We supply prosthetic clinics and need a powered below-elbow arm for people who have lost a hand. It is worn all day and driven by the muscle signals of the remaining forearm. This request covers the left arm in the medium size.

1. Volume is 200 a year. It is a premium product: function and fit come before cost.
2. The socket follows a scan of each wearer's limb, which ends about 150 mm short of the wrist. The elbow stays free to bend. No metal touches the skin except the electrodes, and the fitter must be able to see where the socket presses.
3. Each finger closes on its own. The wearer's other hand sets the thumb opposite the fingers or beside them, and it stays there.
4. Grip force is at least 30 N between thumb and two fingers, and 15 N on a key. An open finger closes fully within 1.2 s.
5. A grip holds without power. The closed fingers carry a 45 kg bag for a short lift.
6. A knock on the back of a finger does no damage. Overload breaks something cheap.
7. The hand is at most 210 mm from wrist joint to middle fingertip and 95 mm across the palm. The whole arm weighs at most 1.2 kg.
8. The wearer turns the wrist by hand through at least 300 degrees. It holds each setting against 0.5 N m. The hand comes off and goes on without tools.
9. The system runs at 7.4 V. It takes two of our electrodes, 27 x 18 x 9.5 mm, and our charger (8.4 V, 0.8 A, 5.5 x 2.1 mm plug). One charge lasts a 16-hour day with 500 full grips.
10. It meets sweat, household dust and the odd splash, but is not washed or submerged.
11. Our workshop can replace a finger or its drive with hand tools.

The designer's answer:

**What the brief loads**

The 45 kg bag is 440 N, or 110 N a finger. If it lies at the end of the longest first segment, 44 mm from the knuckle, it turns that finger open with 110 x 0.044 = 4.8 N m. A grip needs far less torque, but needs speed too. So each drive must be fast and modest in force, and must lock by itself.

**Fitting four drives into a palm**

1. *One motor for each finger.* Two motors, each for a pair, would save about 43 g. But then one finger stopped by an uneven object stops its neighbour, unless a differential is added.

2. *A screw pulls each finger shut.* An M3 x 0.5 screw at about 30% efficiency can't be driven backwards, so a grip holds without power. A cord on a drum would need a brake or a worm gear in every finger.

3. *The motor lies beside the screw.* In line, screw and bearing take 66 mm below the knuckle, the motor 34 mm, and the chassis foot with the wrist plate 8 mm: 108 mm. Even in a 210 mm hand the little finger's knuckle would sit only about 112 mm up, which leaves 4 mm for a reduction. Side by side, with spur gears of 14 and 58 teeth, the drive ends 70 mm below the knuckle.

4. *Force.* The 13 mm motor gives 5.4 mN m/A x 1.4 A = 7.6 mN m. Through 4.14:1 at 90% and the screw, that pulls about 106 N. Half closed, the pull has a 14 mm lever at the knuckle: 1.5 N m. The pad moves about 90 mm per radian of knuckle, as the middle joint turns too, so each fingertip presses with about 16.5 N. Nearly open, the lever is only 10.8 mm and the pad moves about 115 mm per radian, so two fingers would give just 2 x 106 x 10.8 / 115 = 20 N. There the controller lets index and middle finger draw 2.2 A, which pulls about 167 N. It cuts them back steadily to 1.4 A by half closed, or the thumb's screw would have to hold 650 N. With gears of 16 and 56 teeth the same pull would take 2.6 A, all that the motor's 2.8 ohm let through at 7.4 V.

5. *Speed.* The slider travels 23 mm. At 13,000 rpm the screw moves it at 13,000 / 4.14 x 0.5 / 60 = 26 mm/s. I expect 21 mm/s under light load, or 1.1 s.

6. *Holding the bag.* In the closed hook the screw's lever is 12.9 mm, so 4.84 N m pulls it with 375 N. The F4-9M thrust bearing is rated at 640 N static.

**Fingers that fold before they break**

7. *The middle joint follows through a crossed steel link.* Separate motors would add four drives. The links are 2 mm hard-rolled 301 stainless, because their offset necks bend.

8. *A curved slot takes the knock.* The drive pin lies in a slot in the first segment. A push on the finger's back folds the finger along the slot, and a torsion spring brings it back.

9. *The drive link is the fuse.* Its two brass halves meet on a 1.6 mm pin of 5052 aluminium. Two sections of 2.01 mm² at 138 MPa shear at 555 N, between the bag's 375 N and the thrust bearing's 640 N. A 2 mm pin would hold to 870 N, past the bearing's rating.

10. *Segments are sintered nylon, PA12.* Moulds for this many shapes don't pay at 200 a year. The outer segments are split down the middle, so that link, pin and spring can be laid in. A collar in a round pocket locates the halves and another in a slot clocks them, so scatter in length can't bind them.

**A thumb that carries its own motor**

11. *The drive sits inside the 80 mm thumb,* as the palm is full. A 50 mm spindle drive with a 16:1 head pushes about 237 N on a 6.4 mm lever: 1.5 N m, or 19 N at 80 mm. In a two-finger grip the fingers press harder than that, and the thumb's locked screw then holds up to 33 x 80 / 6.4 = 410 N.

12. *The swing is set by hand* through 68 degrees. Two sprung balls drop into a hardened plate at 6.8 and 12.8 mm radius.

**A wrist that turns, clicks and lets go**

13. *Balls lock the hand.* A screw thread or bayonet would tie locking to turning. Here 18 balls of 3 mm lie between a 35 degree cone and a 38 degree lip, so a pull seats them deeper. A wave spring holds their cage down with 15.8 N/mm x 3.0 mm = 47 N. The hand snaps on at a push.

14. *Release is a twist past the stop.* The wrist turns 165 degrees either way. Forced further, the cage climbs two pins and lifts the balls out.

15. *Three sprung balls click into 18 notches,* 20 degrees apart. At their weakest, 12 N each, they hold 3 x 12 x 1.33 x 0.0136 m = 0.65 N m.

16. *Two journals 15.5 mm apart take tilting,* so the balls take only the pull. A four-pole coaxial plug on the axis carries supply and signals, and no wire twists.

**Two clear walls round one limb**

17. *The inner socket fits the limb; the outer shell carries the load.* A single wall would leave no closed room for boards and leads. Both are 2.5 mm, printed in tough clear resin from the scan. Draped sheet would need a cast for each wearer, and its bosses added later. The walls meet in a 16 mm band. Five M4 screws end in blind inserts, away from the skin.

18. *Electrodes float on rubber arms,* in windows with 0.5 mm of room on each side.

**Eight amps wanted, two allowed**

19. All five motors at their limits would draw 2 x 2.2 + 2 x 1.4 + 0.9 = 8.1 A, but the wrist contacts carry 3 A and the fuse 2 A. So the digits tighten one after another, and each screw keeps what it has gained. Each motor line also has a resettable fuse.

20. The 1,300 mAh pack lies on a flat outside the forearm under a strap. The rocker switch cuts all drives.

**How the pieces are made**

- Chassis, knuckle blocks, housings, thumb bracket, wrist plate: milled or turned 7075-T6. Two deep ribs between the motors carry the knuckle bar.
- Wrist plug and coupling: turned 420 stainless, hardened and ground where the balls run.
- Pivot pins: turned 420, hardened and ground.
- Lead screws: rolled 304. Sliders: phosphor bronze.
- Coupling links and thumb link: laser-cut, with reamed eyes.
- Palm cover, thumb gaiter, pads, button: moulded EPDM, which needs only simple moulds.
- Bought: motors, thrust bearings, plungers, wave spring, coaxial wrist contacts, battery, electrodes, screws and dowels.

**Order of assembly**

1. Build each actuator and screw it to the chassis: little, middle, ring, then index finger, as the middle finger's gear wheel can't pass the ring finger's. Spin on its slider, then drive in the home pin.
2. Fit controller and palm shell.
3. Build each finger, screw down its knuckle block and press in the drive pin. Plug in the motor leads, then fit the back shell.
4. Hang the thumb on its shaft. Its lead has slack beside the swing axis.
5. Bond cover and gaiter together, stretch them on and bond them.
6. Fill the ball cage, and screw plug and wrist plate to the chassis.
7. Fit out the forearm shell. Plug its leads outside the wrist band, then seat the coupling and its retaining ring.
8. Screw in the inner socket, and push the hand on.

For service, the back shell's screws are driven from the palm, so the bonded cover must first be peeled back.

**Check against the brief**

- Volume: met; only the rubber pieces need moulds.
- Cost: not costed.
- Socket: clear, with blind inserts and a cut-out for the elbow. The model's round sections only stand in for a limb; each wearer's scan has to replace them. Comfort and elbow movement to be tested on the wearer.
- Separate fingers, two thumb positions: met. How firmly the thumb's detents hold is to be tested.
- Two-finger grip: about 33 N calculated against 30 N with half-closed fingers, and 2 x 167 x 10.8 / 115 = 31 N on wide objects, with the fingers nearly open. There a motor takes 2.2 A in its 2.8 ohm, or 2.2 x 2.2 x 2.8 / 7.4 = 1.8 A from the battery. A margin of under 5% on an estimated screw efficiency proves nothing yet; if the grip falls short, the fingers need a stronger motor. Key: 19 N against 15 N. Both to be tested, the first also on wide objects and with a nearly empty battery, as are the motor bridges at 2.2 A and the thumb drive's bearing at 410 N.
- Closing: about 1.1 s against 1.2 s, but at a speed I only expect; to be tested, also with the battery low.
- Holding without power: met by the screws.
- 45 kg: the screw's pull of 375 N is within the bearing's rating and the shear pin's 555 N. The nylon segments, the bonded wrist band and the socket's hold on the limb are to be tested, for short lifts only.
- Knock: the finger folds; to be tested. Overload: partly missed. A finger's aluminium pin shears at 555 N, before the bearing's rating of 640 N is reached, but the thumb has no such link. It needs a crank pin that holds 410 N but shears before its drive is harmed, to be sized from that drive's rating.
- Size: met, 188 mm long of 210 mm allowed and about 85 mm across of 95 mm.
- Mass: planned at 980 g; my estimate of the pieces is nearer 1,080 g, against 1,200 g allowed. To be weighed.
- Wrist: met, 330 degrees against 300 and 0.65 N m against 0.5 N m. Release effort to be tested. A guard against unmeant release is missed.
- Supply, electrodes, charger: met, with a 7.4 V pack, windows for two 27 x 18 x 9.5 mm electrodes and a 5.5 x 2.1 mm socket for 8.4 V at 0.8 A.
- One day: a grip and release runs five motors at 0.2 A for about 2.2 s and tightens each for 0.1 s, at 8.1 A if added up, or (2.2 + 0.81) / 3.6 = 0.84 mAh. So 500 grips take roughly 420 mAh, which leaves at most 55 mA for the electronics over 16 hours. It will be somewhat less, as the diode behind the charging socket ends the charge at 4.1 V a cell. The 3.3 V supply at its full 0.1 A takes 0.1 x 3.3 / 7.4 = 45 mA before losses, and the electrodes come on top, so a full day isn't shown. The real draw has to be worked out; if it is too high, the encoders must be switched off at rest or the pack must grow. To be tested.
- Sweat, dust, splashes: to be tested; the finger pivots have no seals, and the hardened dowel pins aren't stainless. Before release the pins must change to hardened stainless steel, and a way to keep grit out of the pivots has to be found.
- Repair: to be tested. It needs only hand tools and adhesive for the cover, but a finger's drive also lies behind the palm shell and the thumb, whose shaft comes out only with the wrist plate off, and those of the little and middle finger come out only after the ring finger's.

**Trade-offs and open hazards**

- A 45 kg load on half-open fingertips pulls each screw with about 110 x 90 / 14 = 710 N. On nearly open fingers it is 110 x 115 / 10.8 = 1,170 N. Either way the pins shear at 555 N and the bag falls, from about 35 kg on half-open and 21 kg on nearly open fingers. So the bag belongs in the closed hook, and the fitter must tell the wearer so. I still have to ask the buyer whether a warning is enough.
- The thumb drive has 0.2 mm of end play, which becomes 0.2 x 80 / 6.4 = 2.5 mm at the pad.
- A hard twist past the wrist's stop releases the hand, whether meant or not. A full bag would fall with it, so the wrist needs a catch that blocks the cage until the wearer slides it open, and that stays open for the twist and the push back on, then shuts by itself. How it reaches the cage inside the turning wrist has to be worked out. The model that follows still lacks this catch, the thumb's shearing crank pin, the stainless dowel pins and the pivots' guard against grit, and needs all four before its release.

design.py (build123d, millimetres) builds the pieces and their assembly, and ends with product, the parts list, where each made piece names the folder of its shop programs. Its other words: bodies: what moves as one, the first standing still; joins: how the copies of a body hold; joints: a tree, each at 0 in the pose drawn; stops: copies that meet at the end of a range; loops: pins that close a linkage; couples: gears, screws, belts and cables; followers: pushed along until they touch; springs: their two ends; order: each copy with the way it comes from, and how far; show: about six seconds of the product at work; stands: false if it is held, hung or bolted down; mounted: what a wall, door or bench holds; slings: cloth or cord fast to two bodies; bends: pressed aside as the other moves; carries: the load of its use; yearly: how many are made in a year; spec: the ratings, loads, sizes and flows of such a product; drives: what moves each axis; tools: tool points with their payload; harnesses: wires and cables with their ends, holds and runs, cut to length. Part 1 of 3:

FILE: design.py
"""Left below-elbow myoelectric prosthesis: a five-motor hand on a clear forearm socket."""

import cmath
import math
from bisect import bisect
from functools import cache
from itertools import accumulate
from types import SimpleNamespace

from build123d import *


# The hand's frame: origin under the wrist plate, Z to the fingers, X to the thumb, Y to the palm.
# A digit's frame: origin in its pivot, x along the pivot, y to the palm, z to the tip. Linkage points are y + z j.
WRIST_HEIGHT, ARM_SLOPE, ARM_ROLL = 89.3, 19, 36

# Fingers: knuckle, fan angle, first segment, middle phalanx, and the middle joint's angle as it stands
SHORT, MEDIUM, LONG = 36, 40, 44
PHALANX, SMALL_PHALANX = 21, 12
HALF_SHUT, SHUT = 42, 97
FINGERS = {
    "index": ((24, -10.5, 100), 0, SHORT, PHALANX, HALF_SHUT),
    "middle": ((3, -12, 101), 2, LONG, PHALANX, HALF_SHUT),
    "ring": ((-18, -10.5, 97.5), 5, MEDIUM, PHALANX, SHUT),
    "little": ((-38.5, -6, 90), 10.5, SHORT, SMALL_PHALANX, SHUT),
}
KNUCKLE_RANGE = 90  # an empty fist ends on the palm cover, up to 4 degrees sooner
ANCHOR, LUG, CRANK = -4.8 + 7.2j, 6.2 + 4.8j, 10.8 + 12j  # link pin in the block, link pin in the outer segment, drive pin
SLOT_WAY = (CRANK, 10.7 + 15.6j, 8.2 + 19.5j)
DRIVE_LINK, DRIVE_LINK_T, DRIVE_LINK_HEAD, DRIVE_LINK_H, DRIVE_LINK_EYE = 15, 2.5, 4.4, 2.6, 2.1
SHEAR_AT, SHEAR_D, SHEAR_PIN, SHEAR_EYE, SHEAR_FORK, SHEAR_TONGUE = 8, 1.6, 4, 1.9, 2, 1.9
LINK_T, LINK_H, LINK_EYE, LINK_GAP, LINK_NECK, LINK_OFFSET = 2, 3, 2.4, 2.4, 2.5, 1.1
PIVOT_D, PIVOT_GRIP, PIVOT_HEAD, PIVOT_HEAD_H, PIVOT_THREAD, PIVOT_KEY = 3, 15.6, 5.5, 1.2, 5, 1.5
PIN_D, PIN_PRESS, PIN_RUN, RUN_PLAY, CRANK_PIN_D, STOP_D, STOP_PRESS = 2, 1.98, 2.03, 0.04, 2.5, 3, 2.98
SLIDER_PIN, DRIVE_PIN, LUG_PIN, TIP_PIN, STOP_PIN, SEAT_PLAY = 6, 16, 10, 10, 8, 0.1
BLOCK_W, BLOCK_EYE, BLOCK_HORN, BLOCK_ROUND, BLOCK_SLOT = 8, 4.2, 4.7, 2, 2.4
TONGUE_BACK, TONGUE_SCREW, HEEL, LONG_HEEL = -4.5, -20.8, -12, -16.4
FORK_GAP, LUG_W, CHEEK_EYE, DIMPLE, DIMPLE_X, DIMPLE_R = 11.6, 11.2, 5.3, 1.8 - 8.5j, 10.1, 2.5
FORK_PALM_R, FORK_BACK_R, JAW_END = 6, 3, (10.2, 27)  # the roots of the cheeks, and where the drive link's jaws run out under the palm wall
SPRING_WIRE, SPRING_R, SPRING_COILS, SPRING_PITCH, SPRING_LEG, SPRING_X, SPRING_PRELOAD = 0.65, 3.2, 11, 0.68, 9, -3.8, 115
SPRING_BACK, SPRING_ROOM, SPRING_HUB = -SPRING_R - SPRING_WIRE / 2, 4.4, 5
CAP_SEAT, CAP_PILOT, CAP_HOLE, CAP_RECESS = 2.5, 1.3, 2, 3.6
CAP_COLLAR, CAP_COLLAR_H, CAP_POCKET, CAP_POCKET_H, CAP_FLOAT = 3.3, 0.8, 3.6, 1, 0.6

# Finger actuator, in the finger's frame
MODULE, PINION_TEETH, WHEEL_TEETH, BACKLASH = 0.3, 14, 58, 0.03
SCREW_Y = MODULE * (PINION_TEETH + WHEEL_TEETH) / 2
SCREW_D, SCREW_LEAD, SCREW_TIP, WHEEL_SEAT, COLLAR_D, COLLAR_T, COLLAR_REAR = 3, 0.5, -29.5, 3.2, 6.2, 1, -59.5
SLIDER_D, SLIDER_NOSE, SLIDER_TAIL, SLIDER_FORK, SLIDER_NUT, SLIDER_BORE = 7, 2.5, -32.5, -3, 6, 3.3
SLIDER_FLAT, FLAT_REAR, FLAT_FRONT, HOME_PIN_D, HOME_PIN, HOME_BLOCK = 2.3, -30, -5, 1.5, 8, -35
BAR_TOP, LEDGE_TOP, LEDGE_REAR, SHELF_END = -5, -15, -19, -25
SHELF_BACK, SHELF_FACE, LEDGE_FACE, SPIGOT_D, SPIGOT_H = -1, 5, 16.3, 8.5, 1.5
PLATE_FRONT, PLATE_REAR, GUIDE_W, EAR_W, EAR_TOP, EAR_X, EAR_Z = -60, -64, 9.4, 16.6, 11, 6.2, -22
MOTOR_D, MOTOR_L, MOTOR_PILOT, MOTOR_SHAFT, SHAFT_FLAT, MOTOR_SCREW_X = 13, 34, 6, 2, 0.8, 5
BEARING_BORE, BEARING_D, BEARING_W, WEB_FRONT, WEB_REAR, SCREW_BUSH_D, END_PLAY = 4, 9, 4, -60.3, -61.5, 5.5, 0.05  # thrust ball bearing F4-9M
WHEEL_BOSS, WHEEL_HUB, WHEEL_W, PINION_W, NUT_AF, NUT_T = 7, 0.5, 1.8, 3, 5.5, 1.5

# Chassis
STATION_EDGES = (40, 13.5, -7.5, -26.4, -55)
BAR_Z, BAR_SLOPE = 83.3, 0.147  # the slanting seam between knuckle bar and back shell
FOOT_Z, FOOT_TOP, BRIDGE_Z, BRIDGE_TOP, BEARER_Z, BEARER_TOP, RIB_BACK, RIB_FACE, MOTOR_WINDOW, ROOT_FILLET = 4, 8, 21, 27, 23, 28, -18.5, -7.5, 13.9, 3.2
FOOT = [(-16.5, -16), (17, -16), (21, -12.5), (23, 8), (14, 19), (-6, 19), (-16.5, 12)]
PILLARS = [(-16.5, -12, 6, 25.5, 30), (21, 14, -3.5, BEARER_TOP, BEARER_Z)]  # outer x, inner x, palm side, top, top of the window beside it
BOARD_Y, BOARD_T, BOARD_REST = -19, 0.8, (43, 58)
BOARD_SCREWS = [(2, 24), (-13.5, 24)]
BACK_SCREWS, BACK_SCREW_L = [(14.3, 52), (-4.3, 46), (-8, 24)], 16
PALM_SCREWS, PALM_THREAD = [(14.1, 65), (-5.2, 60)], 6

# Thumb
SWING_AT, SWING_OPPOSED, SWING_RANGE = (13, 14), 90, 68
ROOT, THUMB_L, THUMB_OPEN, THUMB_UPRIGHT, THUMB_SHUT, THUMB_LEAN = -20 + 15j, 80, 41, 36, 7, 23
HORN, TIP_LUG, TIP_CRANK, THUMB_BOW, SPINDLE_TILT = 10.3 + 4j, 9 + 8j, 6.2 + 2j, 3.2, 5
SPINDLE_Y, SPINDLE_FACE, SPINDLE_L, NUT_FRONT, NUT_REAR, NUT_THREAD = 6.4, -20, 50, -5.5, -17, 8.5
SHAFT_D, BUSH_D, BUSH_L, BARREL_R, BRACKET_PLAY, TAIL_L, TAIL_CHAMFER, STOP_R = 4, 5.5, 4, 5, 0.1, 17, 1.8, 9
DETENT_RADII, DETENT_PLATE_T, THRUST_WASHER = (6.8, 12.8), 1, (4.3, 9, 0.8)
LUG_SEAT, TIP_SEATS = (LUG, PIN_D, LUG_PIN), [(TIP_LUG, PIN_D, TIP_PIN), (TIP_CRANK, CRANK_PIN_D, TIP_PIN)]
LINK_SLOT_FLOOR, VENT_FLOOR, FLANGE_SEAT_X, FLANGE_PLAY = 6, 4, 7.6, 0.2  # the link's slot and the vents open into the drive's seat
THUMB_SCREWS, TIP_SCREWS = (-6.6 + 33j, -1.6 + 67j), (-0.5 + 11j, 0 + 21j)

# Quick-disconnect wrist
PLATE_D, PLATE_BOSS, PLATE_PILOT, PILOT_H, RIM_D, RIM_SEAT, RIM_H, RIM_TEETH, SKIRT_D, SKIRT_END = 50, 41, 11, 1, 40, 33, 4, 24, 37.5, -8
PLUG_D, PLUG_L, PLUG_NECK, PLUG_BORE, PLUG_ROOF, NOSE_D, NOSE_BORE, JOURNAL_PLAY = 35, 23, 25, 22.6, -2.5, 31.7, 24.4, 0.06
WRIST_SCREW_R, BALL_D, BALL_R, BALL_Z, BALLS, NOTCH_W, NOTCH_DEEP = 8.2, 3, 16.8, -13, 18, 2, 0.7
CONE_ANGLE, LIP_ANGLE, NECK_ROOT, POCKET_W, POCKET_R = 35, 38, 0.5, 3.1, 16.7  # the cage's pockets are open 2.8 mm to the outside
CAGE_BORE, CAGE_TOP, CAGE_END, CAGE_LIFT, CAGE_RING_T, CAM_Z, CAM_PIN, DOG_END = 31.8, -11.4, -18, 1.5, 2, -16.6, 5, -21.3
KEY_R, KEY_Z, KEY_PIN, WRIST_RANGE = 16.2, -19.4, 4, 165
COUPLING_D, COUPLING_TOP, COUPLING_LEDGE, COUPLING_FLOOR, CASTLE_Z, COUPLING_END, CASTLES, CASTLE_TIP, CASTLE_D = 41, -5.5, -21.6, -23.2, -23.5, -27, 6, 39, 34
WRIST_DETENTS, PLUNGER_R = 3, 13.6
BAND_D, BAND_TOP, BAND_END, RING_SPIGOT, RING_END, BOND_GAP = 48, -2, -20, 43.5, -38, 0.15
KEY_GROOVES, KEY_GROOVE_W, KEY_GROOVE_DEEP, FLUTE_D, FLUTE_R, FLUTE_TOP = (-28.5, -34.5), 3, 0.7, 4, 22.5, -24.5
HOLDER_D, HOLDER_END, HOLDER_SCREW_R, HOLDER_FLAT, HOLDER_STEP, COAX_D, COAX_FLOAT, COAX_BUSH = 22, -60, 8, 3, -52, 10, 0.25, 8
HOLDER_AZIMUTH, HUB_SCREW_X, HUB_SCREW_Z, HUB_T, GRUB_Z, GRUB_TIP = 220, 7.8, -56, 2, -36, 3.2

# Ball plungers: thread, length, ball, stroke, and the width of the notch or hole that the ball drops into
WRIST_PLUNGER = SimpleNamespace(d=4, pitch=0.7, length=9, ball=2.5, stroke=0.8, notch=NOTCH_W)
THUMB_PLUNGER = SimpleNamespace(d=5, pitch=0.8, length=12, ball=3, stroke=0.9, notch=2.5)

# Socket: rows are z, offset of the centre toward SOCKET_BULGE, radius
SOCKET_WALL, SOCKET_BULGE = 2.5, -41
FOREARM = [(-238, 3, 46), (-220, 3, 46), (-185, 2, 50.5), (-138, 4, 48.5), (-112, 4, 48.5), (-90, 6, 42), (-58, 4, 31.5), (-33, 0, 24.4), (BAND_END, 0, 24.4)]
LINER = [(-314, 8, 9), (-309, 8, 26), (-296, 8, 41), (-270, 7, 49), (-242, 3, 42.5), (-228, 3, 40), (-204, 3, 36.5), (-164, 3, 28.5), (-155, 3, 20), (-150, 3, 7)]
SOCKET_SCREW_Z, SOCKET_SCREWS, FRONT_SCREW_Z, FRONT_SCREW = -228, (232, 160, 86, 294), -195, 10
MOUTH_D, MOUTH_PLAY, MOUTH_DEPTH, SPOT_FACE, INSERT_D, INSERT_L, BRIM_ROUND, WINDOW_ROUND, MOUNT_PILOT = 86.6, 0.2, 16, 0.2, 5, 4, 1.5, 1, 1.45
BATTERY, BATTERY_AZIMUTH, BATTERY_Z, BATTERY_FLOOR, BATTERY_RIM = (70, 35, 12), -67, -138, 39.5, 46.5
STRAP_Z, STRAP_W, STRAP_T, STRAP_LAPS = -125, 20, 1.5, (16, 42)
ELECTRODE, ELECTRODE_Z, ELECTRODE_AZIMUTHS, ELECTRODE_TILT, MOUNT_H, MOUNT_T, MOUNT_X = (27, 18, 9.5), -184, (255, 95), 11, 2.5, 1.5, 19.5

# Hand skin: rows are z, x0, x1, y0, y1, fullness, arch across the palm, slant of the section
PALM = [
    (1, -25, 25, -24, 24, 2.3, 0, 0),
    (10, -32, 30.5, -24.5, 24, 2.7, 0.0005, 0),
    (22, -38.5, 34.5, -25, 21, 3.3, 0.0015, 0.01),
    (40, -42.5, 36, -26, 14, 3.8, 0.0025, 0.05),
    (60, -46.5, 36, -26.5, 10.2, 4.2, 0.003, 0.1),
    (70, -48, 36, -25.8, 9.5, 4.3, 0.0033, 0.125),
    (BAR_Z + 1, -49, 35.5, -20.6, 8.8, 4.5, 0.0036, BAR_SLOPE),
]
BACK_WALL, COVER_WALL, PALM_WALL, SEAM_Y, SHELL_Z, CUFF_Z = 1.6, 1.2, 1.2, -8, 2.3, 16
BUTTON_AT, BUTTON, BUTTON_SEAT, BUTTON_RING, BUTTON_RIB = (-7, 56), (17, 25), -25.4, 12, 0.9
BELLOWS_CUFF, GAITER_WALL, COVER_LIP, LIP_TOP = 38, 1.3, 1.5, 68
GRIP_RIB_W, GRIP_RIB_PITCH, GRIP_RIB_H, RIDGE, RIDGE_H = 3, 6.2, 0.5, (14, 6), 0.7
BELLOWS_FOLDS = (0, 0, 0, 0, 0, 1.6, -1.6, -1.6, 1.8, 1.8, -1.8, -1.8, 1.8, 1.8, -1.6, -1.6, 1.2, -1.2, -1.2, 1.2, -0.8, -0.8, 1, -0.3, -0.3, 0.9, 0, 0)  # deep at the root, and a bead at the cuff


# ---- Places -------------------------------------------------------------------------------------------------------

ARM = Pos(0, 0, WRIST_HEIGHT) * Rot(0, -ARM_SLOPE, 0) * Plane((0, 0, 0), (0, 1, 0), (-1, 0, 0)).location * Rot(0, 0, -ARM_ROLL)
ALONG_X, AGAINST_X, ALONG_Y, AGAINST_Y, FLIP = Rot(0, 90, 0), Rot(0, -90, 0), Rot(-90, 0, 0), Rot(90, 0, 0), Rot(180, 0, 0)
LOW, HIGH = (Align.CENTER, Align.CENTER, Align.MIN), (Align.CENTER, Align.CENTER, Align.MAX)


def yz(point):
    return point.real, point.imag


def flexed(point, angle):
    """A linkage point turned toward the palm."""
    return point * cmath.rect(1, -math.radians(angle))


def flexion(before, after):
    return math.degrees(cmath.phase(before / after))


def meeting(a, reach_a, b, reach_b, side=1):
    """Where two links from a and b meet."""
    span = abs(b - a)
    along = (reach_a**2 - reach_b**2 + span**2) / (2 * span)
    return a + (b - a) / span * complex(along, side * math.sqrt(reach_a**2 - along**2))


def at(point, angle=0, x=0):
    return Pos(x, *yz(point)) * Rot(-angle, 0, 0)


def link_length(length):
    return round(abs(length * 1j + LUG - ANCHOR), 1)


def station(name):
    return Pos(FINGERS[name][0]) * Rot(0, -FINGERS[name][1], 0)


def finger(name):
    """The places of a finger's links, from its crossed four-bar and its slider crank."""
    _, _, length, phalanx, middle = FINGERS[name]
    lug = length * 1j + flexed(LUG, middle)
    knuckle = flexion(meeting(0, abs(ANCHOR), lug, link_length(length)), ANCHOR)
    crank, base = flexed(CRANK, knuckle), ARM * station(name)
    slider = complex(SCREW_Y, crank.imag - math.sqrt(DRIVE_LINK**2 - (crank.real - SCREW_Y) ** 2))
    first = base * at(0, knuckle)
    return SimpleNamespace(
        name=name, length=length, phalanx=phalanx, knuckle=knuckle, middle=middle, base=base, first=first, outer=first * at(length * 1j, middle),
        link=base * at(ANCHOR, flexion(1j, flexed(lug, knuckle) - ANCHOR)), slider=base * at(slider), drive=base * at(slider, flexion(1j, crank - slider)),
        screw=base * at(SCREW_Y), stroke=slider.imag)


def swing(angle):
    return Pos(*SWING_AT) * Rot(0, 0, angle + 90)


THUMB_LINK = round(abs(flexed(THUMB_L * 1j, -THUMB_UPRIGHT) + TIP_LUG - HORN), 1)
SPINDLE = at(THUMB_L * 1j, SPINDLE_TILT) * at(SPINDLE_Y)
SPINDLE_SOCKET = Pos(3.6, 8.2, 4.2 - SPINDLE_L) * ALONG_Y


def thumb():
    """The places of the thumb's links: the long link keeps the tip upright while the spindle turns it against the body."""
    joint = flexed(THUMB_L * 1j, -THUMB_LEAN)
    lug = meeting(joint, abs(TIP_LUG), HORN, THUMB_LINK)
    nod, bracket = flexion(TIP_LUG, lug - joint), ARM * swing(SWING_OPPOSED)
    body = bracket * at(ROOT, -THUMB_LEAN)
    return SimpleNamespace(
        bracket=bracket, body=body, tip=bracket * at(ROOT + joint, nod), link=bracket * at(ROOT + HORN, flexion(1j, lug - HORN)),
        spindle=body * SPINDLE, nut=body * SPINDLE * Pos(0, 0, flexed(TIP_CRANK, THUMB_LEAN + nod - SPINDLE_TILT).imag))


def on_socket(z, offset, radius, azimuth):
    """A place on the socket's wall: z outward, x toward the elbow."""
    return Rot(0, 0, SOCKET_BULGE) * Pos(offset, 0, z) * Rot(0, 0, azimuth - SOCKET_BULGE) * Pos(radius, 0, 0) * ALONG_X


DIGITS, THUMB = [finger(name) for name in FINGERS], thumb()
BELLY, MOUTH = FOREARM[3][1:], FOREARM[0][1:]
BATTERY_AT = on_socket(BATTERY_Z, BELLY[0], BATTERY_FLOOR, BATTERY_AZIMUTH)
STRAP_AT = Rot(0, 0, SOCKET_BULGE) * Pos(BELLY[0], 0, STRAP_Z) * Rot(0, 0, BATTERY_AZIMUTH - SOCKET_BULGE - 90)
SWITCH_AT, JACK_AT = on_socket(-148, BELLY[0], BELLY[1] - 0.5, 228), on_socket(-122, BELLY[0], BELLY[1] - 0.5, 178)
SOCKET_SCREWS_AT = [*(on_socket(SOCKET_SCREW_Z, *MOUTH, azimuth) for azimuth in SOCKET_SCREWS), on_socket(FRONT_SCREW_Z, *MOUTH, FRONT_SCREW)]
INSERT_TOP = (MOUTH_D - MOUTH_PLAY) / 2 - MOUTH[1]
ELECTRODES_AT = [on_socket(ELECTRODE_Z, 3, 32.5, azimuth) * Rot(0, -ELECTRODE_TILT, 0) for azimuth in ELECTRODE_AZIMUTHS]
ELECTRODE_SUNK, ELECTRODE_SOCKET = Pos(0, 0, -3.5), Pos(-6, 0, ELECTRODE[2] + 0.5) * AGAINST_X
HOLDER_AT, KEY_AT = Rot(0, 0, HOLDER_AZIMUTH), Pos(KEY_R, 0, KEY_Z) * ALONG_X
HUB_SEAT = Pos(HOLDER_FLAT, 0, HUB_SCREW_Z) * ALONG_X
HUB_AT = HOLDER_AT * HUB_SEAT
BOARD_AT = Pos(0, BOARD_Y, 0) * AGAINST_Y
BUTTON_PLACE = Pos(BUTTON_AT[0], BUTTON_SEAT, BUTTON_AT[1]) * AGAINST_Y
STOPS_AT = [swing(SWING_OPPOSED) * Pos(-(BLOCK_W + STOP_D) / 2, STOP_R, FOOT_Z), swing(SWING_OPPOSED - SWING_RANGE) * Pos((BLOCK_W + STOP_D) / 2, STOP_R, FOOT_Z)]
DETENTS_AT = [swing(angle) * Pos(0, r) for angle in (SWING_OPPOSED, SWING_OPPOSED - SWING_RANGE) for r in DETENT_RADII]
HALL_AT = swing(SWING_OPPOSED - SWING_RANGE) * Pos(0, TAIL_L + 2.5, FOOT_TOP)
COAX_SEAT = FOOT_Z + PILOT_H + 0.2
BAR_SEAM = Plane((0, 0, BAR_Z), z_dir=(-BAR_SLOPE, 0, 1))


# ---- Features that many pieces share ------------------------------------------------------------------------------

def block(x0, x1, y0, y1, z0, z1):
    return Solid.make_box(x1 - x0, y1 - y0, z1 - z0, Plane((x0, y0, z0)))


def rod(d, z0, z1):
    return Solid.make_cylinder(d / 2, z1 - z0, Plane((0, 0, z0)))


def cross_hole(point, d, x0=-20, x1=20):
    return at(point) * ALONG_X * rod(d, x0, x1)


def turned(profile):
    """A piece of revolution about z from its (diameter, z) corners."""
    with BuildPart() as piece:
        with BuildSketch(Plane.XZ):
            Polygon(*[(d / 2, z) for d, z in profile], align=None)
        revolve(axis=Axis.Z)
    return piece.part


def sideways(corners, x0=-20, x1=20):
    """A side outline of (y, z) or (y, z, corner radius), drawn through from x0 to x1."""
    with BuildPart() as prism:
        with BuildSketch(Plane.YZ.offset(x0)) as outline:
            Polygon(*[c[:2] for c in corners], align=None)
            for y, z, radius in (c for c in corners if len(c) == 3):
                fillet(outline.vertices().sort_by_distance((y, z))[0], radius)
        extrude(amount=x1 - x0, dir=(1, 0, 0))
    return prism.part


def hexagon(across, z0, z1):
    with BuildPart() as key:
        with BuildSketch(Plane.XY.offset(z0)):
            RegularPolygon(across / 2, 6, major_radius=False)
        extrude(amount=z1 - z0)
    return key.part


def pivot_seat(point):
    """The pivot's hole through both cheeks, with a recess for each head."""
    return cross_hole(point, PIVOT_D).fuse(cross_hole(point, PIVOT_HEAD + 0.6, PIVOT_GRIP / 2), cross_hole(point, PIVOT_HEAD + 0.6, x1=-PIVOT_GRIP / 2))


def pin_seat(point, d, length):
    """Shuts a link pin in between the halves of a segment; its ends show."""
    return cross_hole(point, d + SEAT_PLAY, -length / 2 - SEAT_PLAY, length / 2 + SEAT_PLAY).fuse(cross_hole(point, d - 0.4))


def oval(a, b, fullness, count=28):
    """Evenly spaced points round a section: fullness 2 is an ellipse, 6 nearly square."""
    power = lambda v: math.copysign(abs(v) ** (2 / fullness), v)
    fine = [complex(a * power(math.cos(t)), b * power(math.sin(t))) for t in (math.radians(235 + k / 2) for k in range(721))]
    run = [0, *accumulate(abs(q - p) for p, q in zip(fine, fine[1:]))]
    spots = [(bisect(run, s) - 1, s) for s in (run[-1] * k / count for k in range(count))]
    return [yz(fine[i] + (fine[i + 1] - fine[i]) * (s - run[i]) / (run[i + 1] - run[i])) for i, s in spots]


def closed_curve(points):
    """A smooth closed curve in four quarters."""
    points, n = [Vector(p) for p in points] * 2, len(points) // 4
    heading = lambda k: ((points[k + 1] - points[k - 1]) * 8 - points[k + 2] + points[k - 2]) / 12
    return Wire([Edge.make_spline(points[k:k + n + 1], [heading(k), heading(k + n)], parameters=list(range(n + 1)), scale=False) for k in range(0, 4 * n, n)])


def faired(rows, count):
    """Rows at even steps, on curves that pass through the given ones and never overshoot them."""
    steps = [math.hypot(b[0] - a[0], max(abs(v - u) for u, v in zip(a[1:5], b[1:5]))) for a, b in zip(rows, rows[1:])]
    rates = [[(v - u) / h for u, v in zip(a, b)] for a, b, h in zip(rows, rows[1:], steps)]
    slopes = [rates[0], *([2 * p * q / (p + q) if p * q > 0 else 0 for p, q in zip(a, b)] for a, b in zip(rates, rates[1:])), rates[-1]]
    run, out = [0, *accumulate(steps)], []
    for s in (run[-1] * i / (count - 1) for i in range(count)):
        k = min(bisect(run, s), len(steps)) - 1
        t, h = (s - run[k]) / steps[k], steps[k]
        out.append([(1 + 2 * t) * (1 - t) ** 2 * a + t * (1 - t) ** 2 * h * p + t * t * (3 - 2 * t) * b + t * t * (t - 1) * h * q
                    for a, b, p, q in zip(rows[k], rows[k + 1], slopes[k], slopes[k + 1])])
    return out


def section(z, x0, x1, y0, y1, fullness=2, arch=0, slant=0):
    points = [(u + (x0 + x1) / 2, v + (y0 + y1) / 2) for u, v in oval((x1 - x0) / 2, (y1 - y0) / 2, fullness)]
    return closed_curve([(x, y + arch * (x - 2) ** 2, z + slant * x) for x, y in points])


def skin(rows, wall=0, count=18):
    """A smooth body along z through rows (z, x0, x1, y0, y1, ...); with a wall, the room inside it."""
    rows, sections = faired(rows, count), []
    for k, row in enumerate(rows):
        a, b = rows[max(k - 1, 0)], rows[min(k + 1, count - 1)]
        sides = [row[i] + wall * min(math.hypot(1, (b[i] - a[i]) / (b[0] - a[0])), 2.2) * (1 if i % 2 else -1) for i in range(1, 5)]
        sections.append(section(row[0], *sides, *row[5:]))
    return Solid.make_loft(sections)


def digit_skin(rows, count=18):
    return skin([(z, -half, half, *rest) for z, half, *rest in rows], count=count)


def socket_skin(rows, wall=0):
    way = cmath.rect(1, math.radians(SOCKET_BULGE))
    return skin([(z, c * way.real - r, c * way.real + r, c * way.imag - r, c * way.imag + r) for z, c, r in rows], wall, 30)


def half_of(whole, screws, cap):
    """The cap (+x) or the body (-x) of a segment that is split down its middle and screwed together.
    The first screw's collar locates the cap in a round pocket and the last one's clocks it in a slot; all slots point at the first screw."""
    first, last = screws[0], screws[-1]
    with BuildPart() as half:
        add(whole)
        add(block(0, 30, -40, 40, -20, 100), mode=Mode.INTERSECT if cap else Mode.SUBTRACT)
        if cap:
            add([cross_hole(screw, CAP_RECESS, CAP_SEAT) for screw in screws], mode=Mode.SUBTRACT)
            for slotted, width, depth in ((screws[1:], CAP_HOLE, CAP_SEAT), ([last], CAP_POCKET, CAP_POCKET_H)):
                add(cross_hole(first, width, 0, depth), mode=Mode.SUBTRACT)
                with BuildSketch(Plane.YZ):
                    for screw in slotted:
                        with Locations(yz(screw)):
                            SlotCenterToCenter(CAP_FLOAT, width, rotation=math.degrees(cmath.phase(screw - first)))
                extrude(amount=depth, mode=Mode.SUBTRACT)
        else:
            add([cross_hole(screw, CAP_COLLAR, -1, CAP_COLLAR_H) for screw in (first, last)])
            add([cross_hole(screw, CAP_PILOT, -4.1, 2) for screw in screws], mode=Mode.SUBTRACT)
    return half.part


def spur(teeth):
    """The outline of an involute spur gear, with a tooth on +x."""
    pitch = MODULE * teeth / 2
    base, root, tip = pitch * math.cos(math.radians(20)), pitch - 1.25 * MODULE, pitch + MODULE
    roll = lambda r: math.sqrt(max(r * r / base**2 - 1, 0)) - math.acos(min(base / r, 1))
    half = lambda r: math.pi / 2 / teeth - BACKLASH / 2 / pitch + roll(pitch) - roll(r)
    edges, start = [], max(base, root)
    for k in range(teeth):
        spot = lambda r, side, tooth=k: yz(cmath.rect(r, 2 * math.pi * tooth / teeth + side * half(r)))
        for side in (-1, 1):
            edges.append(Edge.make_three_point_arc(*[spot(r, side) for r in (start, (start + tip) / 2, tip)]))
            edges += [Edge.make_line(spot(root, side), spot(start, side))] if start > root else []
        edges += [Edge.make_line(spot(tip, -1), spot(tip, 1)), Edge.make_line(spot(root, 1), spot(root, -1, k + 1))]
    return Face(Wire(edges))


# ---- Fingers ------------------------------------------------------------------------------------------------------

FORK_FLOOR = SHEAR_AT - SHEAR_EYE - 0.3
BLOCK_RELIEF = complex(SHELF_BACK + 0.4, BAR_TOP - 0.4)  # clears the bar's edge


def make_knuckle_block(heel=HEEL):
    back, half = ANCHOR.real - BLOCK_HORN, BLOCK_W / 2
    with BuildPart() as knuckle:
        with BuildSketch(Plane.YZ):
            lean = cmath.rect(1, cmath.phase(ANCHOR) - math.acos((BLOCK_EYE - BLOCK_HORN) / abs(ANCHOR)))
            with BuildLine():
                Polyline((back, ANCHOR.imag), (back, heel), (SHELF_BACK, heel), (SHELF_BACK, BAR_TOP), (BLOCK_EYE, BAR_TOP), (BLOCK_EYE, 0))
                RadiusArc((BLOCK_EYE, 0), yz(BLOCK_EYE * lean), -BLOCK_EYE)
                Line(yz(BLOCK_EYE * lean), yz(ANCHOR + BLOCK_HORN * lean))
                RadiusArc(yz(ANCHOR + BLOCK_HORN * lean), (back, ANCHOR.imag), -BLOCK_HORN)
            make_face()
        extrude(amount=half, both=True)
        fillet([e for e in knuckle.edges() if abs(e.center().X) > half - 0.1 and e.center().Z > BAR_TOP + 0.1], BLOCK_ROUND)
        with BuildSketch(Plane.XZ.offset(-SHELF_BACK)):  # tongue under the back shell
            with Locations((0, TONGUE_SCREW)):
                Circle(half)
                Rectangle(BLOCK_W, heel - TONGUE_SCREW, align=(Align.CENTER, Align.MIN))
        extrude(amount=SHELF_BACK - TONGUE_BACK)
        with Locations(Pos(0, TONGUE_BACK, TONGUE_SCREW) * AGAINST_Y):
            CounterSinkHole(1.35, 2.8, 5, 90)
        add([block(-LINK_GAP / 2, LINK_GAP / 2, -12, 8, BLOCK_SLOT, 15), cross_hole(0, PIVOT_D), cross_hole(ANCHOR, PIN_PRESS), cross_hole(BLOCK_RELIEF, 2.7)], mode=Mode.SUBTRACT)
    return knuckle.part


def make_long_knuckle_block():
    return make_knuckle_block(LONG_HEEL)


def make_first_segment(length=MEDIUM):
    joint, channel, jaw = length * 1j, BLOCK_W / 2 + 0.2, DRIVE_LINK_HEAD / 2 + 0.3
    with BuildPart() as segment:
        for z, width in ((-7, 18), (4, 18), (length * 0.55, 14.8), (length - 5, 16.8), (length + 7, 16.8)):
            with BuildSketch(Plane.XY.offset(z)):
                with Locations((0, 6)):
                    RectangleRounded(width, 28.4, 6)
        loft()
        add(sideways([(-4.7, -4.7, 4.6), (4.7, -4.7, 4.6), (5.2, 8.6, 4), (14, 8.6, 3), (13.6, 18, 12), (11.6, length - 11.5, 1.5), (CHEEK_EYE, length - 10, FORK_PALM_R),
                      (CHEEK_EYE, length + CHEEK_EYE, 5.2), (-CHEEK_EYE, length + CHEEK_EYE, 5.2), (-CHEEK_EYE, length - 6.5, FORK_BACK_R), (-9, length - 6.5),
                      (-9, 15), (-4.7, 5, 8)]), mode=Mode.INTERSECT)
        add(sideways([(-10, -6), (15, -6), (15, 8.6), (7.4, 8.6), (5.4, 21.5), JAW_END, (9.4, length), (-5.8, length), (-5.8, 16), (-7, 12.6), (-10, 12.6)], -channel, channel), mode=Mode.SUBTRACT)
        add(sideways([(4, 6), (15, 6), (15, 20.5), (10.4, 21.5), JAW_END, (4, JAW_END[1])], -jaw, jaw), mode=Mode.SUBTRACT)
        add(sideways([(-10, length - 6.5), (SPRING_BACK, length - 6.5), (2, length - 12), (15, length - 12), (15, length + 8), (-10, length + 8)],
                     -FORK_GAP / 2, FORK_GAP / 2), mode=Mode.SUBTRACT)
        add(block(-channel - 0.3, -LINK_GAP / 2, -6.1, SPRING_BACK, length - 11, length - 6.5))  # seat of the spring's leg
        with BuildSketch(Plane.YZ):
            SlotArc(Edge.make_three_point_arc(*map(yz, SLOT_WAY)), PIN_D + 0.2)
        extrude(amount=10, both=True, mode=Mode.SUBTRACT)
        add([pivot_seat(0), pivot_seat(joint)], mode=Mode.SUBTRACT)
        with Locations(*[at(joint + DIMPLE, x=side * DIMPLE_X) for side in (-1, 1)]):
            Sphere(DIMPLE_R, rotation=(0, 0, 90), mode=Mode.SUBTRACT)
    return segment.part


def make_short_first_segment():
    return make_first_segment(SHORT)


def make_long_first_segment():
    return make_first_segment(LONG)


# The knuckle at the fixed bend, and the fingertip: z, half width, y0, y1, fullness
FINGERTIP = [(-3.5, 7.1, -6.5, 7.2, 2.6), (0, 7.3, -6.4, 8.2, 2.6), (3.5, 6.9, -4.9, 10.8, 2.6), (6, 6.4, -2, 12, 2.6), (14, 6.2, 2, 14.4, 2.6), (19, 5.8, 5.6, 14.7, 2.6),
             (21.3, 4.7, 8, 13.8, 2.6), (22.2, 2.6, 10.2, 12.4, 2.6)]
PAD_SEAM = [(12, -1.5), (6.4, 2, 2), (7.6, 8, 8), (12.2, 16.5, 4), (12.9, 24), (20, 24), (20, -1.5)]


def outer_screws(phalanx):
    return [-2.6 + 12.5j, complex(2.4, phalanx + 5.5), complex(8, phalanx + 15.5)]


@cache
def outer_skin(phalanx):
    root = [(-6, 6.6, -7, 8, 3.4), (3, 6.9, -7.4, 8.4, 3.2), (phalanx / 2, 6.8, -6.4, 6.8, 2.6)]
    return digit_skin(root + [(z + phalanx, *rest) for z, *rest in FINGERTIP], 26)


@cache
def outer_segment(phalanx):
    with BuildPart() as segment:
        add(outer_skin(phalanx))
        add([sideways([(-10, -8), (-10, 0), (-1.5, 5.9), (14, 9.6), (14, -8)]), cross_hole(0, 2 * CHEEK_EYE + 1)], mode=Mode.SUBTRACT)
        add(sideways([(-5.2, -5, 5), (3.2, -5, 4.7), (10.4, 4.6, 3.4), (5.5, 11), (-5.2, 6)], -LUG_W / 2, LUG_W / 2))
        add(sideways([(-6, -6), (-6, -3.4), (0, 2.6), (2.6, 8.2), (12, 8.2), (12, -6)], -LINK_GAP / 2, LINK_GAP / 2), mode=Mode.SUBTRACT)
        add(Pos(0, 0, phalanx) * sideways(PAD_SEAM), mode=Mode.SUBTRACT)
        leg, room = SPRING_BACK + 1.4, 0.5 - SPRING_BACK  # room for the return spring and its legs, and its hub
        add([sideways([(-6, -7), (-6, -1), (-room, -1), (-room, room, 3), (1.7, room), (room + 0.3, 1.4), (12, 1.4), (12, -7)], -SPRING_ROOM, SPRING_ROOM),
             block(-0.5, SPRING_ROOM, SPRING_BACK, leg, 0, SPRING_LEG + 0.6)], mode=Mode.SUBTRACT)
        add(cross_hole(0, SPRING_HUB, -LUG_W / 2, LUG_W / 2))
        add([cross_hole(0, PIVOT_D), pin_seat(*LUG_SEAT)], mode=Mode.SUBTRACT)
    return segment.part


def make_outer_segment():
    return half_of(outer_segment(PHALANX), outer_screws(PHALANX), cap=False)


def make_outer_cap():
    return half_of(outer_segment(PHALANX), outer_screws(PHALANX), cap=True)


def make_small_outer_segment():
    return half_of(outer_segment(SMALL_PHALANX), outer_screws(SMALL_PHALANX), cap=False)


def make_small_outer_cap():
    return half_of(outer_segment(SMALL_PHALANX), outer_screws(SMALL_PHALANX), cap=True)


def make_finger_pad():
    with BuildPart() as pad:
        add(Pos(0, 0, -PHALANX) * outer_skin(PHALANX))
        add(sideways(PAD_SEAM), mode=Mode.INTERSECT)
    return pad.part


def flat_link(length, bow=0):
    with BuildPart() as link:
        with BuildSketch(Plane.YZ):
            if bow:
                SlotArc(Edge.make_three_point_arc((0, 0), (bow, length / 2), (0, length)), LINK_H)
            else:
                neck = [(LINK_OFFSET + side * LINK_NECK / 2, length) for side in (1, -1)]  # clears the return spring
                Polygon((-LINK_H / 2, 0), (LINK_H / 2, 0), *neck, align=None)
            with Locations((0, 0), (0, length)):
                Circle(LINK_EYE)
                Circle(PIN_RUN / 2, mode=Mode.SUBTRACT)
        extrude(amount=LINK_T / 2, both=True)
    return link.part


def make_coupling_link():
    return flat_link(link_length(MEDIUM))


def make_short_coupling_link():
    return flat_link(link_length(SHORT))


def make_long_coupling_link():
    return flat_link(link_length(LONG))


def drive_link_half(eye, thickness):
    """From the shear pin's knuckle to the eye at the given z."""
    with BuildPart() as half:
        with BuildSketch(Plane.YZ) as side:
            with Locations((0, (eye + SHEAR_AT) / 2)):
                Rectangle(DRIVE_LINK_H, abs(eye - SHEAR_AT))
            for z, radius in ((eye, DRIVE_LINK_EYE), (SHEAR_AT, SHEAR_EYE)):
                with Locations((0, z)):
                    Circle(radius)
            fillet([v for v in side.vertices() if abs(abs(v.X) - DRIVE_LINK_H / 2) < 0.01], 1.6)
            out, flank = math.copysign(1, eye - SHEAR_AT), cmath.rect(DRIVE_LINK_EYE, math.radians(25))  # a flat end, where it is parted from the bar
            corners = [(DRIVE_LINK_H / 2, eye + out * DRIVE_LINK_EYE), (flank.real, eye + out * flank.imag)]
            Polygon(*[(-out * y, z) for y, z in corners], *[(out * y, z) for y, z in corners[::-1]], align=None)
            with Locations((0, SHEAR_AT)):
                Circle((SHEAR_D - 0.02) / 2, mode=Mode.SUBTRACT)
        extrude(amount=thickness / 2, both=True)
    return half.part


def make_drive_link():
    """The overload link: a pull or a push of 555 N shears the pin in its tight middle knuckle."""
    with BuildPart() as link:
        add(drive_link_half(0, SHEAR_PIN))
        add([block(x0, x1, -4, 4, -4, SHEAR_AT / 2) for x0, x1 in ((-4, -DRIVE_LINK_T / 2), (DRIVE_LINK_T / 2, 4))], mode=Mode.SUBTRACT)
        add([block(-SHEAR_FORK / 2, SHEAR_FORK / 2, -4, 4, FORK_FLOOR, DRIVE_LINK), cross_hole(0, PIN_RUN)], mode=Mode.SUBTRACT)
    return link.part


def make_drive_link_head():
    with BuildPart() as head:
        add(drive_link_half(DRIVE_LINK, DRIVE_LINK_HEAD))
        add([block(x0, x1, -4, 4, 0, 12.4) for x0, x1 in ((-4, -SHEAR_TONGUE / 2), (SHEAR_TONGUE / 2, 4))] + [cross_hole(DRIVE_LINK * 1j, PIN_PRESS)], mode=Mode.SUBTRACT)
    return head.part


def make_shear_pin():
    with BuildPart() as pin:
        Cylinder(SHEAR_D / 2, SHEAR_PIN, align=LOW)
        chamfer(pin.edges().sort_by(Axis.Z)[-1], 0.1 * SHEAR_D)
    return pin.part


PIVOT_PIN = [(0, PIVOT_HEAD_H), (PIVOT_HEAD - 0.8, PIVOT_HEAD_H), (PIVOT_HEAD, PIVOT_HEAD_H - 0.4), (PIVOT_HEAD, 0), (PIVOT_D - RUN_PLAY, 0),
             (PIVOT_D - RUN_PLAY, 0.2 - PIVOT_GRIP), (PIVOT_D - 0.4, -PIVOT_GRIP), (0, -PIVOT_GRIP)]


def make_pivot_pin():
    with BuildPart() as pin:
        add(turned(PIVOT_PIN))
        add([rod(2, -PIVOT_GRIP, PIVOT_THREAD - PIVOT_GRIP), rod(1.6, -PIVOT_GRIP, PIVOT_THREAD + 1 - PIVOT_GRIP), hexagon(PIVOT_KEY, 0, PIVOT_HEAD_H)], mode=Mode.SUBTRACT)
    return pin.part


def make_return_spring(angle=HALF_SHUT):
    """Torsion spring on the middle joint: 15 N mm open, 28 N mm and 1040 MPa in the fist."""
    width = SPRING_PITCH * (SPRING_COILS + angle / 360)
    with BuildPart() as spring:
        add(cross_hole(0, 2 * SPRING_R + SPRING_WIRE - 0.04, -SPRING_WIRE / 2 - 0.02, width + SPRING_WIRE / 2 + 0.02))
        add(cross_hole(0, 2 * SPRING_R - SPRING_WIRE + 0.04), mode=Mode.SUBTRACT)
        add([at(-SPRING_R) * rod(SPRING_WIRE, -SPRING_LEG, 0), at(0, angle, width) * at(-SPRING_R) * rod(SPRING_WIRE, 0, SPRING_LEG)])
    return spring.part


def make_wound_return_spring():
    return make_return_spring(SHUT)


# ---- Finger actuator ----------------------------------------------------------------------------------------------

GEAR_PLATE_R, GEAR_PLATE_BACK, BEARING_REAR = MOTOR_WINDOW / 2 - 0.05, -MOTOR_D / 2, WEB_REAR - BEARING_W
WHEEL_REAR = BEARING_REAR - WHEEL_HUB - WHEEL_W
# The end of the slider's flat meets the home pin when the finger is straight: the motor stalls there and its count is set to zero.
HOME = complex(SCREW_Y - SLIDER_FLAT - HOME_PIN_D / 2 - 0.05, CRANK.imag - DRIVE_LINK + FLAT_REAR + HOME_PIN_D / 2 + 0.02)
JOURNAL, SCREW_END, BUSH_FACE = BEARING_BORE - 0.02, WHEEL_REAR - NUT_T - 0.6, COLLAR_REAR - END_PLAY
LEAD_SCREW = [(0, SCREW_TIP), (SCREW_D - 0.7, SCREW_TIP), (SCREW_D, SCREW_TIP - 0.35), (SCREW_D, COLLAR_REAR + COLLAR_T), (COLLAR_D, COLLAR_REAR + COLLAR_T), (COLLAR_D, COLLAR_REAR),
              (JOURNAL, COLLAR_REAR), (JOURNAL, BEARING_REAR), (WHEEL_SEAT + 0.03, BEARING_REAR), (WHEEL_SEAT + 0.03, WHEEL_REAR + 0.7), (SCREW_D, WHEEL_REAR + 0.5),
              (SCREW_D, SCREW_END + 0.3), (SCREW_D - 0.6, SCREW_END), (0, SCREW_END)]
SCREW_BUSH = [(BEARING_BORE + 0.02, BUSH_FACE), (SLIDER_D - 0.3, BUSH_FACE), (SLIDER_D - 0.3, WEB_FRONT), (SCREW_BUSH_D + 0.03, WEB_FRONT), (SCREW_BUSH_D + 0.03, WEB_REAR + 0.25),
              (SCREW_BUSH_D - 0.2, WEB_REAR + 0.1), (BEARING_BORE + 0.02, WEB_REAR + 0.1)]


def make_actuator_housing():
    top = SCREW_Y + GUIDE_W / 2
    with BuildPart() as housing:
        with BuildSketch(Plane.XY.offset(PLATE_REAR)):  # the gear plate, which the chassis's ribs hold sideways
            Circle(GEAR_PLATE_R)
            split(bisect_by=Plane.XZ.offset(-GEAR_PLATE_BACK), keep=Keep.BOTTOM)
            with Locations((0, SCREW_Y / 2)):
                SlotCenterToCenter(SCREW_Y, BEARING_D + 2, rotation=90)
        extrude(amount=PLATE_FRONT - PLATE_REAR)
        add(block(-GUIDE_W / 2, GUIDE_W / 2, SCREW_Y - 2.3, top, PLATE_FRONT, SHELF_END))
        add([block(-GUIDE_W / 2, GUIDE_W / 2, SHELF_FACE, top, HOME_BLOCK, LEDGE_REAR), block(-EAR_W / 2, EAR_W / 2, SHELF_FACE, EAR_TOP, SHELF_END, LEDGE_REAR)])
        add([rod(MOTOR_D + 0.1, HOME_BLOCK, LEDGE_REAR), cross_hole(HOME, HOME_PIN_D)], mode=Mode.SUBTRACT)
        with Locations(at(SCREW_Y)):
            add(rod(SPIGOT_D - RUN_PLAY, LEDGE_REAR, LEDGE_REAR + SPIGOT_H))
            add([rod(SLIDER_D, WEB_FRONT, 0), rod(SCREW_BUSH_D, PLATE_REAR, WEB_FRONT), rod(BEARING_D + 0.02, PLATE_REAR, WEB_REAR)], mode=Mode.SUBTRACT)
            with Locations((0, 0, LEDGE_REAR + SPIGOT_H)):
                CounterSinkHole(SLIDER_D / 2, SLIDER_D / 2 + 0.3, 1, 90)
        add(rod(MOTOR_PILOT, PLATE_REAR, PLATE_FRONT), mode=Mode.SUBTRACT)
        for side in (-1, 1):
            add([Pos(side * MOTOR_SCREW_X, 0) * rod(1.8, PLATE_REAR, PLATE_FRONT), Pos(side * EAR_X, 0, EAR_Z) * ALONG_Y * rod(2, 0, 20)], mode=Mode.SUBTRACT)
    return housing.part


def make_screw_bush():
    """Guides the lead screw, and takes its collar when the finger is pushed shut from outside."""
    return turned(SCREW_BUSH)


def make_lead_screw():
    """Held both ways at the housing's web: by its collar in front, and by thrust bearing, wheel and nut behind."""
    return turned(LEAD_SCREW)


def make_pinion():
    with BuildPart() as pinion:
        extrude(spur(PINION_TEETH), PINION_W, dir=(0, 0, 1))
        with BuildSketch():
            Circle((MOTOR_SHAFT + RUN_PLAY) / 2)
            split(bisect_by=Plane.YZ.offset(SHAFT_FLAT + RUN_PLAY / 2), keep=Keep.BOTTOM)
        extrude(amount=PINION_W, mode=Mode.SUBTRACT)
    return pinion.part


def make_gear_wheel():
    with BuildPart() as wheel:
        extrude(spur(WHEEL_TEETH), WHEEL_W, dir=(0, 0, 1))
        Cylinder(WHEEL_BOSS / 2, WHEEL_W + WHEEL_HUB, align=LOW)
        Hole(WHEEL_SEAT / 2)
    return wheel.part


def slider_profile(front, rear):
    d = SLIDER_D - RUN_PLAY
    return [(0, front), (d - 0.6, front), (d, front - 0.3), (d, rear + 0.3), (d - 0.6, rear), (0, rear)]


def make_slider():
    with BuildPart() as slider:
        add(turned(slider_profile(SLIDER_NOSE, SLIDER_TAIL)))
        add([rod(SCREW_D, SLIDER_TAIL, 0), rod(SLIDER_BORE, SLIDER_TAIL + SLIDER_NUT, SLIDER_NOSE)], mode=Mode.SUBTRACT)
        with Locations((0, 0, SLIDER_FORK)):
            Box(DRIVE_LINK_T + 0.1, 10, 10, align=LOW, mode=Mode.SUBTRACT)
        add([cross_hole(0, PIN_PRESS), block(-4, 4, -4, -SLIDER_FLAT, FLAT_REAR, FLAT_FRONT)], mode=Mode.SUBTRACT)
    return slider.part


# ---- Chassis ------------------------------------------------------------------------------------------------------

def stepped(y0, y1, z0, z1, reach=30):
    """One block at each finger's station, side by side across the palm; the outer two end at reach from their finger."""
    blocks = []
    for k, name in enumerate(FINGERS):
        own = station(name) * block(-reach if name == "little" else -30, reach if name == "index" else 30, y0, y1, z0, z1)
        blocks += (own & block(STATION_EDGES[k + 1], STATION_EDGES[k], -60, 60, 0, 160)).solids()
    return blocks

def make_chassis():
    with BuildPart() as bar:
        _, x0, x1, y0, y1, fullness, arch, _ = PALM[-1]
        extrude(Face(section(70, x0 + 0.4, x1 - 0.4, y0 + 0.2, y1, fullness, arch)), 30, dir=(0, 0, 1))
        split(bisect_by=BAR_SEAM)
        add(stepped(-30, 40, BAR_TOP, 30) + stepped(SHELF_FACE, 40, -40, 0), mode=Mode.SUBTRACT)
    with BuildPart() as ribs:  # two deep ribs between the motors, on the bridge
        add(block(-12, 20, RIB_BACK, RIB_FACE, BRIDGE_TOP, 82))
        add(block(-12, 20, BOARD_Y, RIB_BACK, *BOARD_REST))
        add([station(name) * block(-MOTOR_WINDOW / 2, MOTOR_WINDOW / 2, -20, 20, -90, 0) for name in FINGERS] + stepped(-30, 30, SHELF_END, 0), mode=Mode.SUBTRACT)
        add(block(PILLARS[0][0], PILLARS[1][0], RIB_BACK, RIB_FACE, BRIDGE_Z, BRIDGE_TOP))
        fillet([e for e in ribs.edges().filter_by(Axis.Y) if abs(e.center().Z - BRIDGE_TOP) < 0.01 and -10 < e.center().X < 20], ROOT_FILLET)
        add(block(PILLARS[0][0], BOARD_SCREWS[0][0] + 3, BOARD_Y, RIB_BACK, BRIDGE_Z, BRIDGE_TOP))
    with BuildPart() as chassis:
        with BuildSketch(Plane.XY.offset(FOOT_Z)) as foot:
            Polygon(*FOOT, align=None)
            fillet(foot.vertices().filter_by(lambda v: v.Y > 0), 5)
        extrude(amount=FOOT_TOP - FOOT_Z)
        for outer, inner, *front in PILLARS:
            toe = inner + math.copysign(ROOT_FILLET, inner - outer)
            for back, face, top, window in ((FOOT[1][1], RIB_FACE, BRIDGE_TOP, BRIDGE_Z), (RIB_FACE, *front)):
                with BuildSketch(Plane.XZ.offset(-face)):
                    Polygon((outer, FOOT_TOP), (toe, FOOT_TOP), (toe, top), (outer, top), align=None)
                    with Locations((toe, (FOOT_TOP + window) / 2)):
                        SlotOverall(window - FOOT_TOP, 2 * ROOT_FILLET, rotation=90, mode=Mode.SUBTRACT)
                extrude(amount=face - back, dir=(0, -1, 0))
        add(block(SWING_AT[0] - 4.3, SWING_AT[0] + 4.3, RIB_FACE, SWING_AT[1] + 4.3, BEARER_Z, BEARER_TOP))  # upper bearer of the thumb shaft
        add([ribs.part, bar.part, *stepped(SHELF_BACK, SHELF_FACE, SHELF_END, BAR_TOP, EAR_W / 2), *stepped(SHELF_FACE, LEDGE_FACE, LEDGE_REAR, LEDGE_TOP, EAR_W / 2)])
        for name, side in (("index", 1), ("little", -1)):
            with Locations(station(name) * Pos(side * EAR_W / 2, LEDGE_FACE, LEDGE_TOP)):
                Box(7, 7, 12, rotation=tuple((Rot(0, FINGERS[name][1], 0) * Rot(0, 0, 45)).orientation), mode=Mode.SUBTRACT)
        add(station("little") * block(6.4, 11, SHELF_FACE, 20, LEDGE_REAR - 1, LEDGE_TOP), mode=Mode.SUBTRACT)  # way for the cutter between two ledges
        with Locations(*map(station, FINGERS)):
            add(block(-BLOCK_W / 2 - 0.03, BLOCK_W / 2 + 0.03, -20, SHELF_BACK, SHELF_END, 0), mode=Mode.SUBTRACT)
            add(at(SCREW_Y) * rod(SPIGOT_D, LEDGE_REAR, LEDGE_TOP), mode=Mode.SUBTRACT)
            add(Pos(0, SHELF_BACK, TONGUE_SCREW) * ALONG_Y * rod(2.5, 0, SHELF_FACE - SHELF_BACK), mode=Mode.SUBTRACT)
            add([Pos(x, 0, EAR_Z) * ALONG_Y * rod(2.2, SHELF_BACK, SHELF_FACE) for x in (-EAR_X, EAR_X)], mode=Mode.SUBTRACT)
        add([Pos(x, BOARD_Y, z) * ALONG_Y * rod(2, 0, 5).fuse(rod(1.6, 0, 6.2)) for x, z in BOARD_SCREWS], mode=Mode.SUBTRACT)
        add([Pos(x, 0, z) * ALONG_Y * rod(1.9, BOARD_Y, RIB_FACE) for x, z in BACK_SCREWS], mode=Mode.SUBTRACT)
        add([Pos(x, RIB_FACE, z) * AGAINST_Y * rod(2, 0, PALM_THREAD).fuse(rod(1.6, 0, PALM_THREAD + 1.2)) for x, z in PALM_SCREWS], mode=Mode.SUBTRACT)
        add([Pos(*SWING_AT) * rod(SHAFT_D - 0.02, FOOT_Z, BEARER_TOP), rod(COAX_BUSH, FOOT_Z, FOOT_TOP), rod(PLATE_PILOT, FOOT_Z, COAX_SEAT)], mode=Mode.SUBTRACT)
        for places, d in ((STOPS_AT, STOP_PRESS), ([Pos(0, 0, FOOT_Z) * p for p in PolarLocations(WRIST_SCREW_R, 4)], 3)):
            add([place * rod(d, 0, FOOT_TOP - FOOT_Z) for place in places], mode=Mode.SUBTRACT)
    return chassis.part


# ---- Thumb --------------------------------------------------------------------------------------------------------

BRACKET_LOW, BRACKET_HIGH, MAGNET_Z = FOOT_TOP + DETENT_PLATE_T + BRACKET_PLAY, BEARER_Z - THRUST_WASHER[2], 12


def make_detent_plate():
    """Hardened track of the thumb's two plungers, which hold 0.6 N m in each position before friction; shaft and stop pins locate it."""
    with BuildPart() as plate:
        with BuildSketch() as outline:
            with Locations(swing(SWING_OPPOSED)):
                Circle(DETENT_RADII[-1] + 3)
            for angle, side in ((SWING_OPPOSED, 1), (SWING_OPPOSED - SWING_RANGE, -1)):
                with Locations(swing(angle) * Pos(side * 11.5, 0)):
                    Rectangle(40, 40, mode=Mode.INTERSECT)
            Polygon(*FOOT, align=None, mode=Mode.INTERSECT)
            fillet(outline.vertices(), 2)
            for places, d in ((DETENTS_AT, THUMB_PLUNGER.notch), (STOPS_AT, STOP_D + 0.1), ([swing(0)], SHAFT_D + 0.1)):
                with Locations(*[(place.position.X, place.position.Y) for place in places]):
                    Circle(d / 2, mode=Mode.SUBTRACT)
        extrude(amount=DETENT_PLATE_T)
    return plate.part


def make_thumb_bracket():
    horn = ROOT + HORN
    with BuildPart() as bracket:
        add(sideways([(0, BRACKET_LOW), (0, BRACKET_HIGH), (horn.real - 3, BRACKET_HIGH, 4),
                      (ROOT.real - 5, ROOT.imag + 3.6, 4), (ROOT.real - 5, BRACKET_LOW + 1, 4), (horn.real, BRACKET_LOW, 6)], -BLOCK_W / 2, BLOCK_W / 2))
        with BuildSketch(Plane.XY.offset(BRACKET_LOW)):  # tail and barrel
            tail = Rectangle(BLOCK_W, TAIL_L, align=(Align.CENTER, Align.MIN))
            chamfer(tail.vertices().group_by(Axis.Y)[-1], TAIL_CHAMFER)
            Circle(BARREL_R)
        extrude(amount=BRACKET_HIGH - BRACKET_LOW)
        with BuildSketch(Plane.XY.offset(horn.imag - 3)):
            with Locations((0, horn.real - 0.6)):
                SlotOverall(9.4, LINK_GAP, rotation=90)
        extrude(amount=8, mode=Mode.SUBTRACT)
        add([rod(BUSH_D, 0, 30), *(Pos(0, r) * rod(THUMB_PLUNGER.d, 0, 30) for r in DETENT_RADII), cross_hole(ROOT, PIVOT_D), cross_hole(horn, PIN_PRESS)], mode=Mode.SUBTRACT)
        add(Pos(0, TAIL_L, MAGNET_Z) * AGAINST_Y * rod(3.1, 0, 1), mode=Mode.SUBTRACT)
    return bracket.part


THUMB_BODY = [(-7, 8.5, -7, 7, 4.5), (5, 9.5, -8, 9, 3.6), (20, 11, -9.5, 13.6, 2.8), (38, 11.5, -10, 16.6, 2.5), (54, 11.2, -9.3, 16.8, 2.6),
              (66, 10, -5.8, 15.9, 3), (76, 9.2, -5.5, 14.8, 4.5), (87, 8.8, -6, 13, 5)]
THUMB_TIP = [(-2, 7.6, -5.4, 11.5, 3.2), (8, 9.4, -5.2, 13.6, 3.2), (14, 9.8, -4.4, 12.2, 3.4), (20, 9.6, -4.6, 10.6, 3.4), (26, 8.6, -4.8, 7, 3.4), (30.3, 6, -4, 3.4, 2.8), (32, 2.4, -2, 0.4, 2.2)]
THUMB_PAD_SEAM = [(16, 13.5), (7.4, 16, 1.5), (6.4, 20, 4), (0.6, 28, 5), (-3.6, 34), (16, 34)]
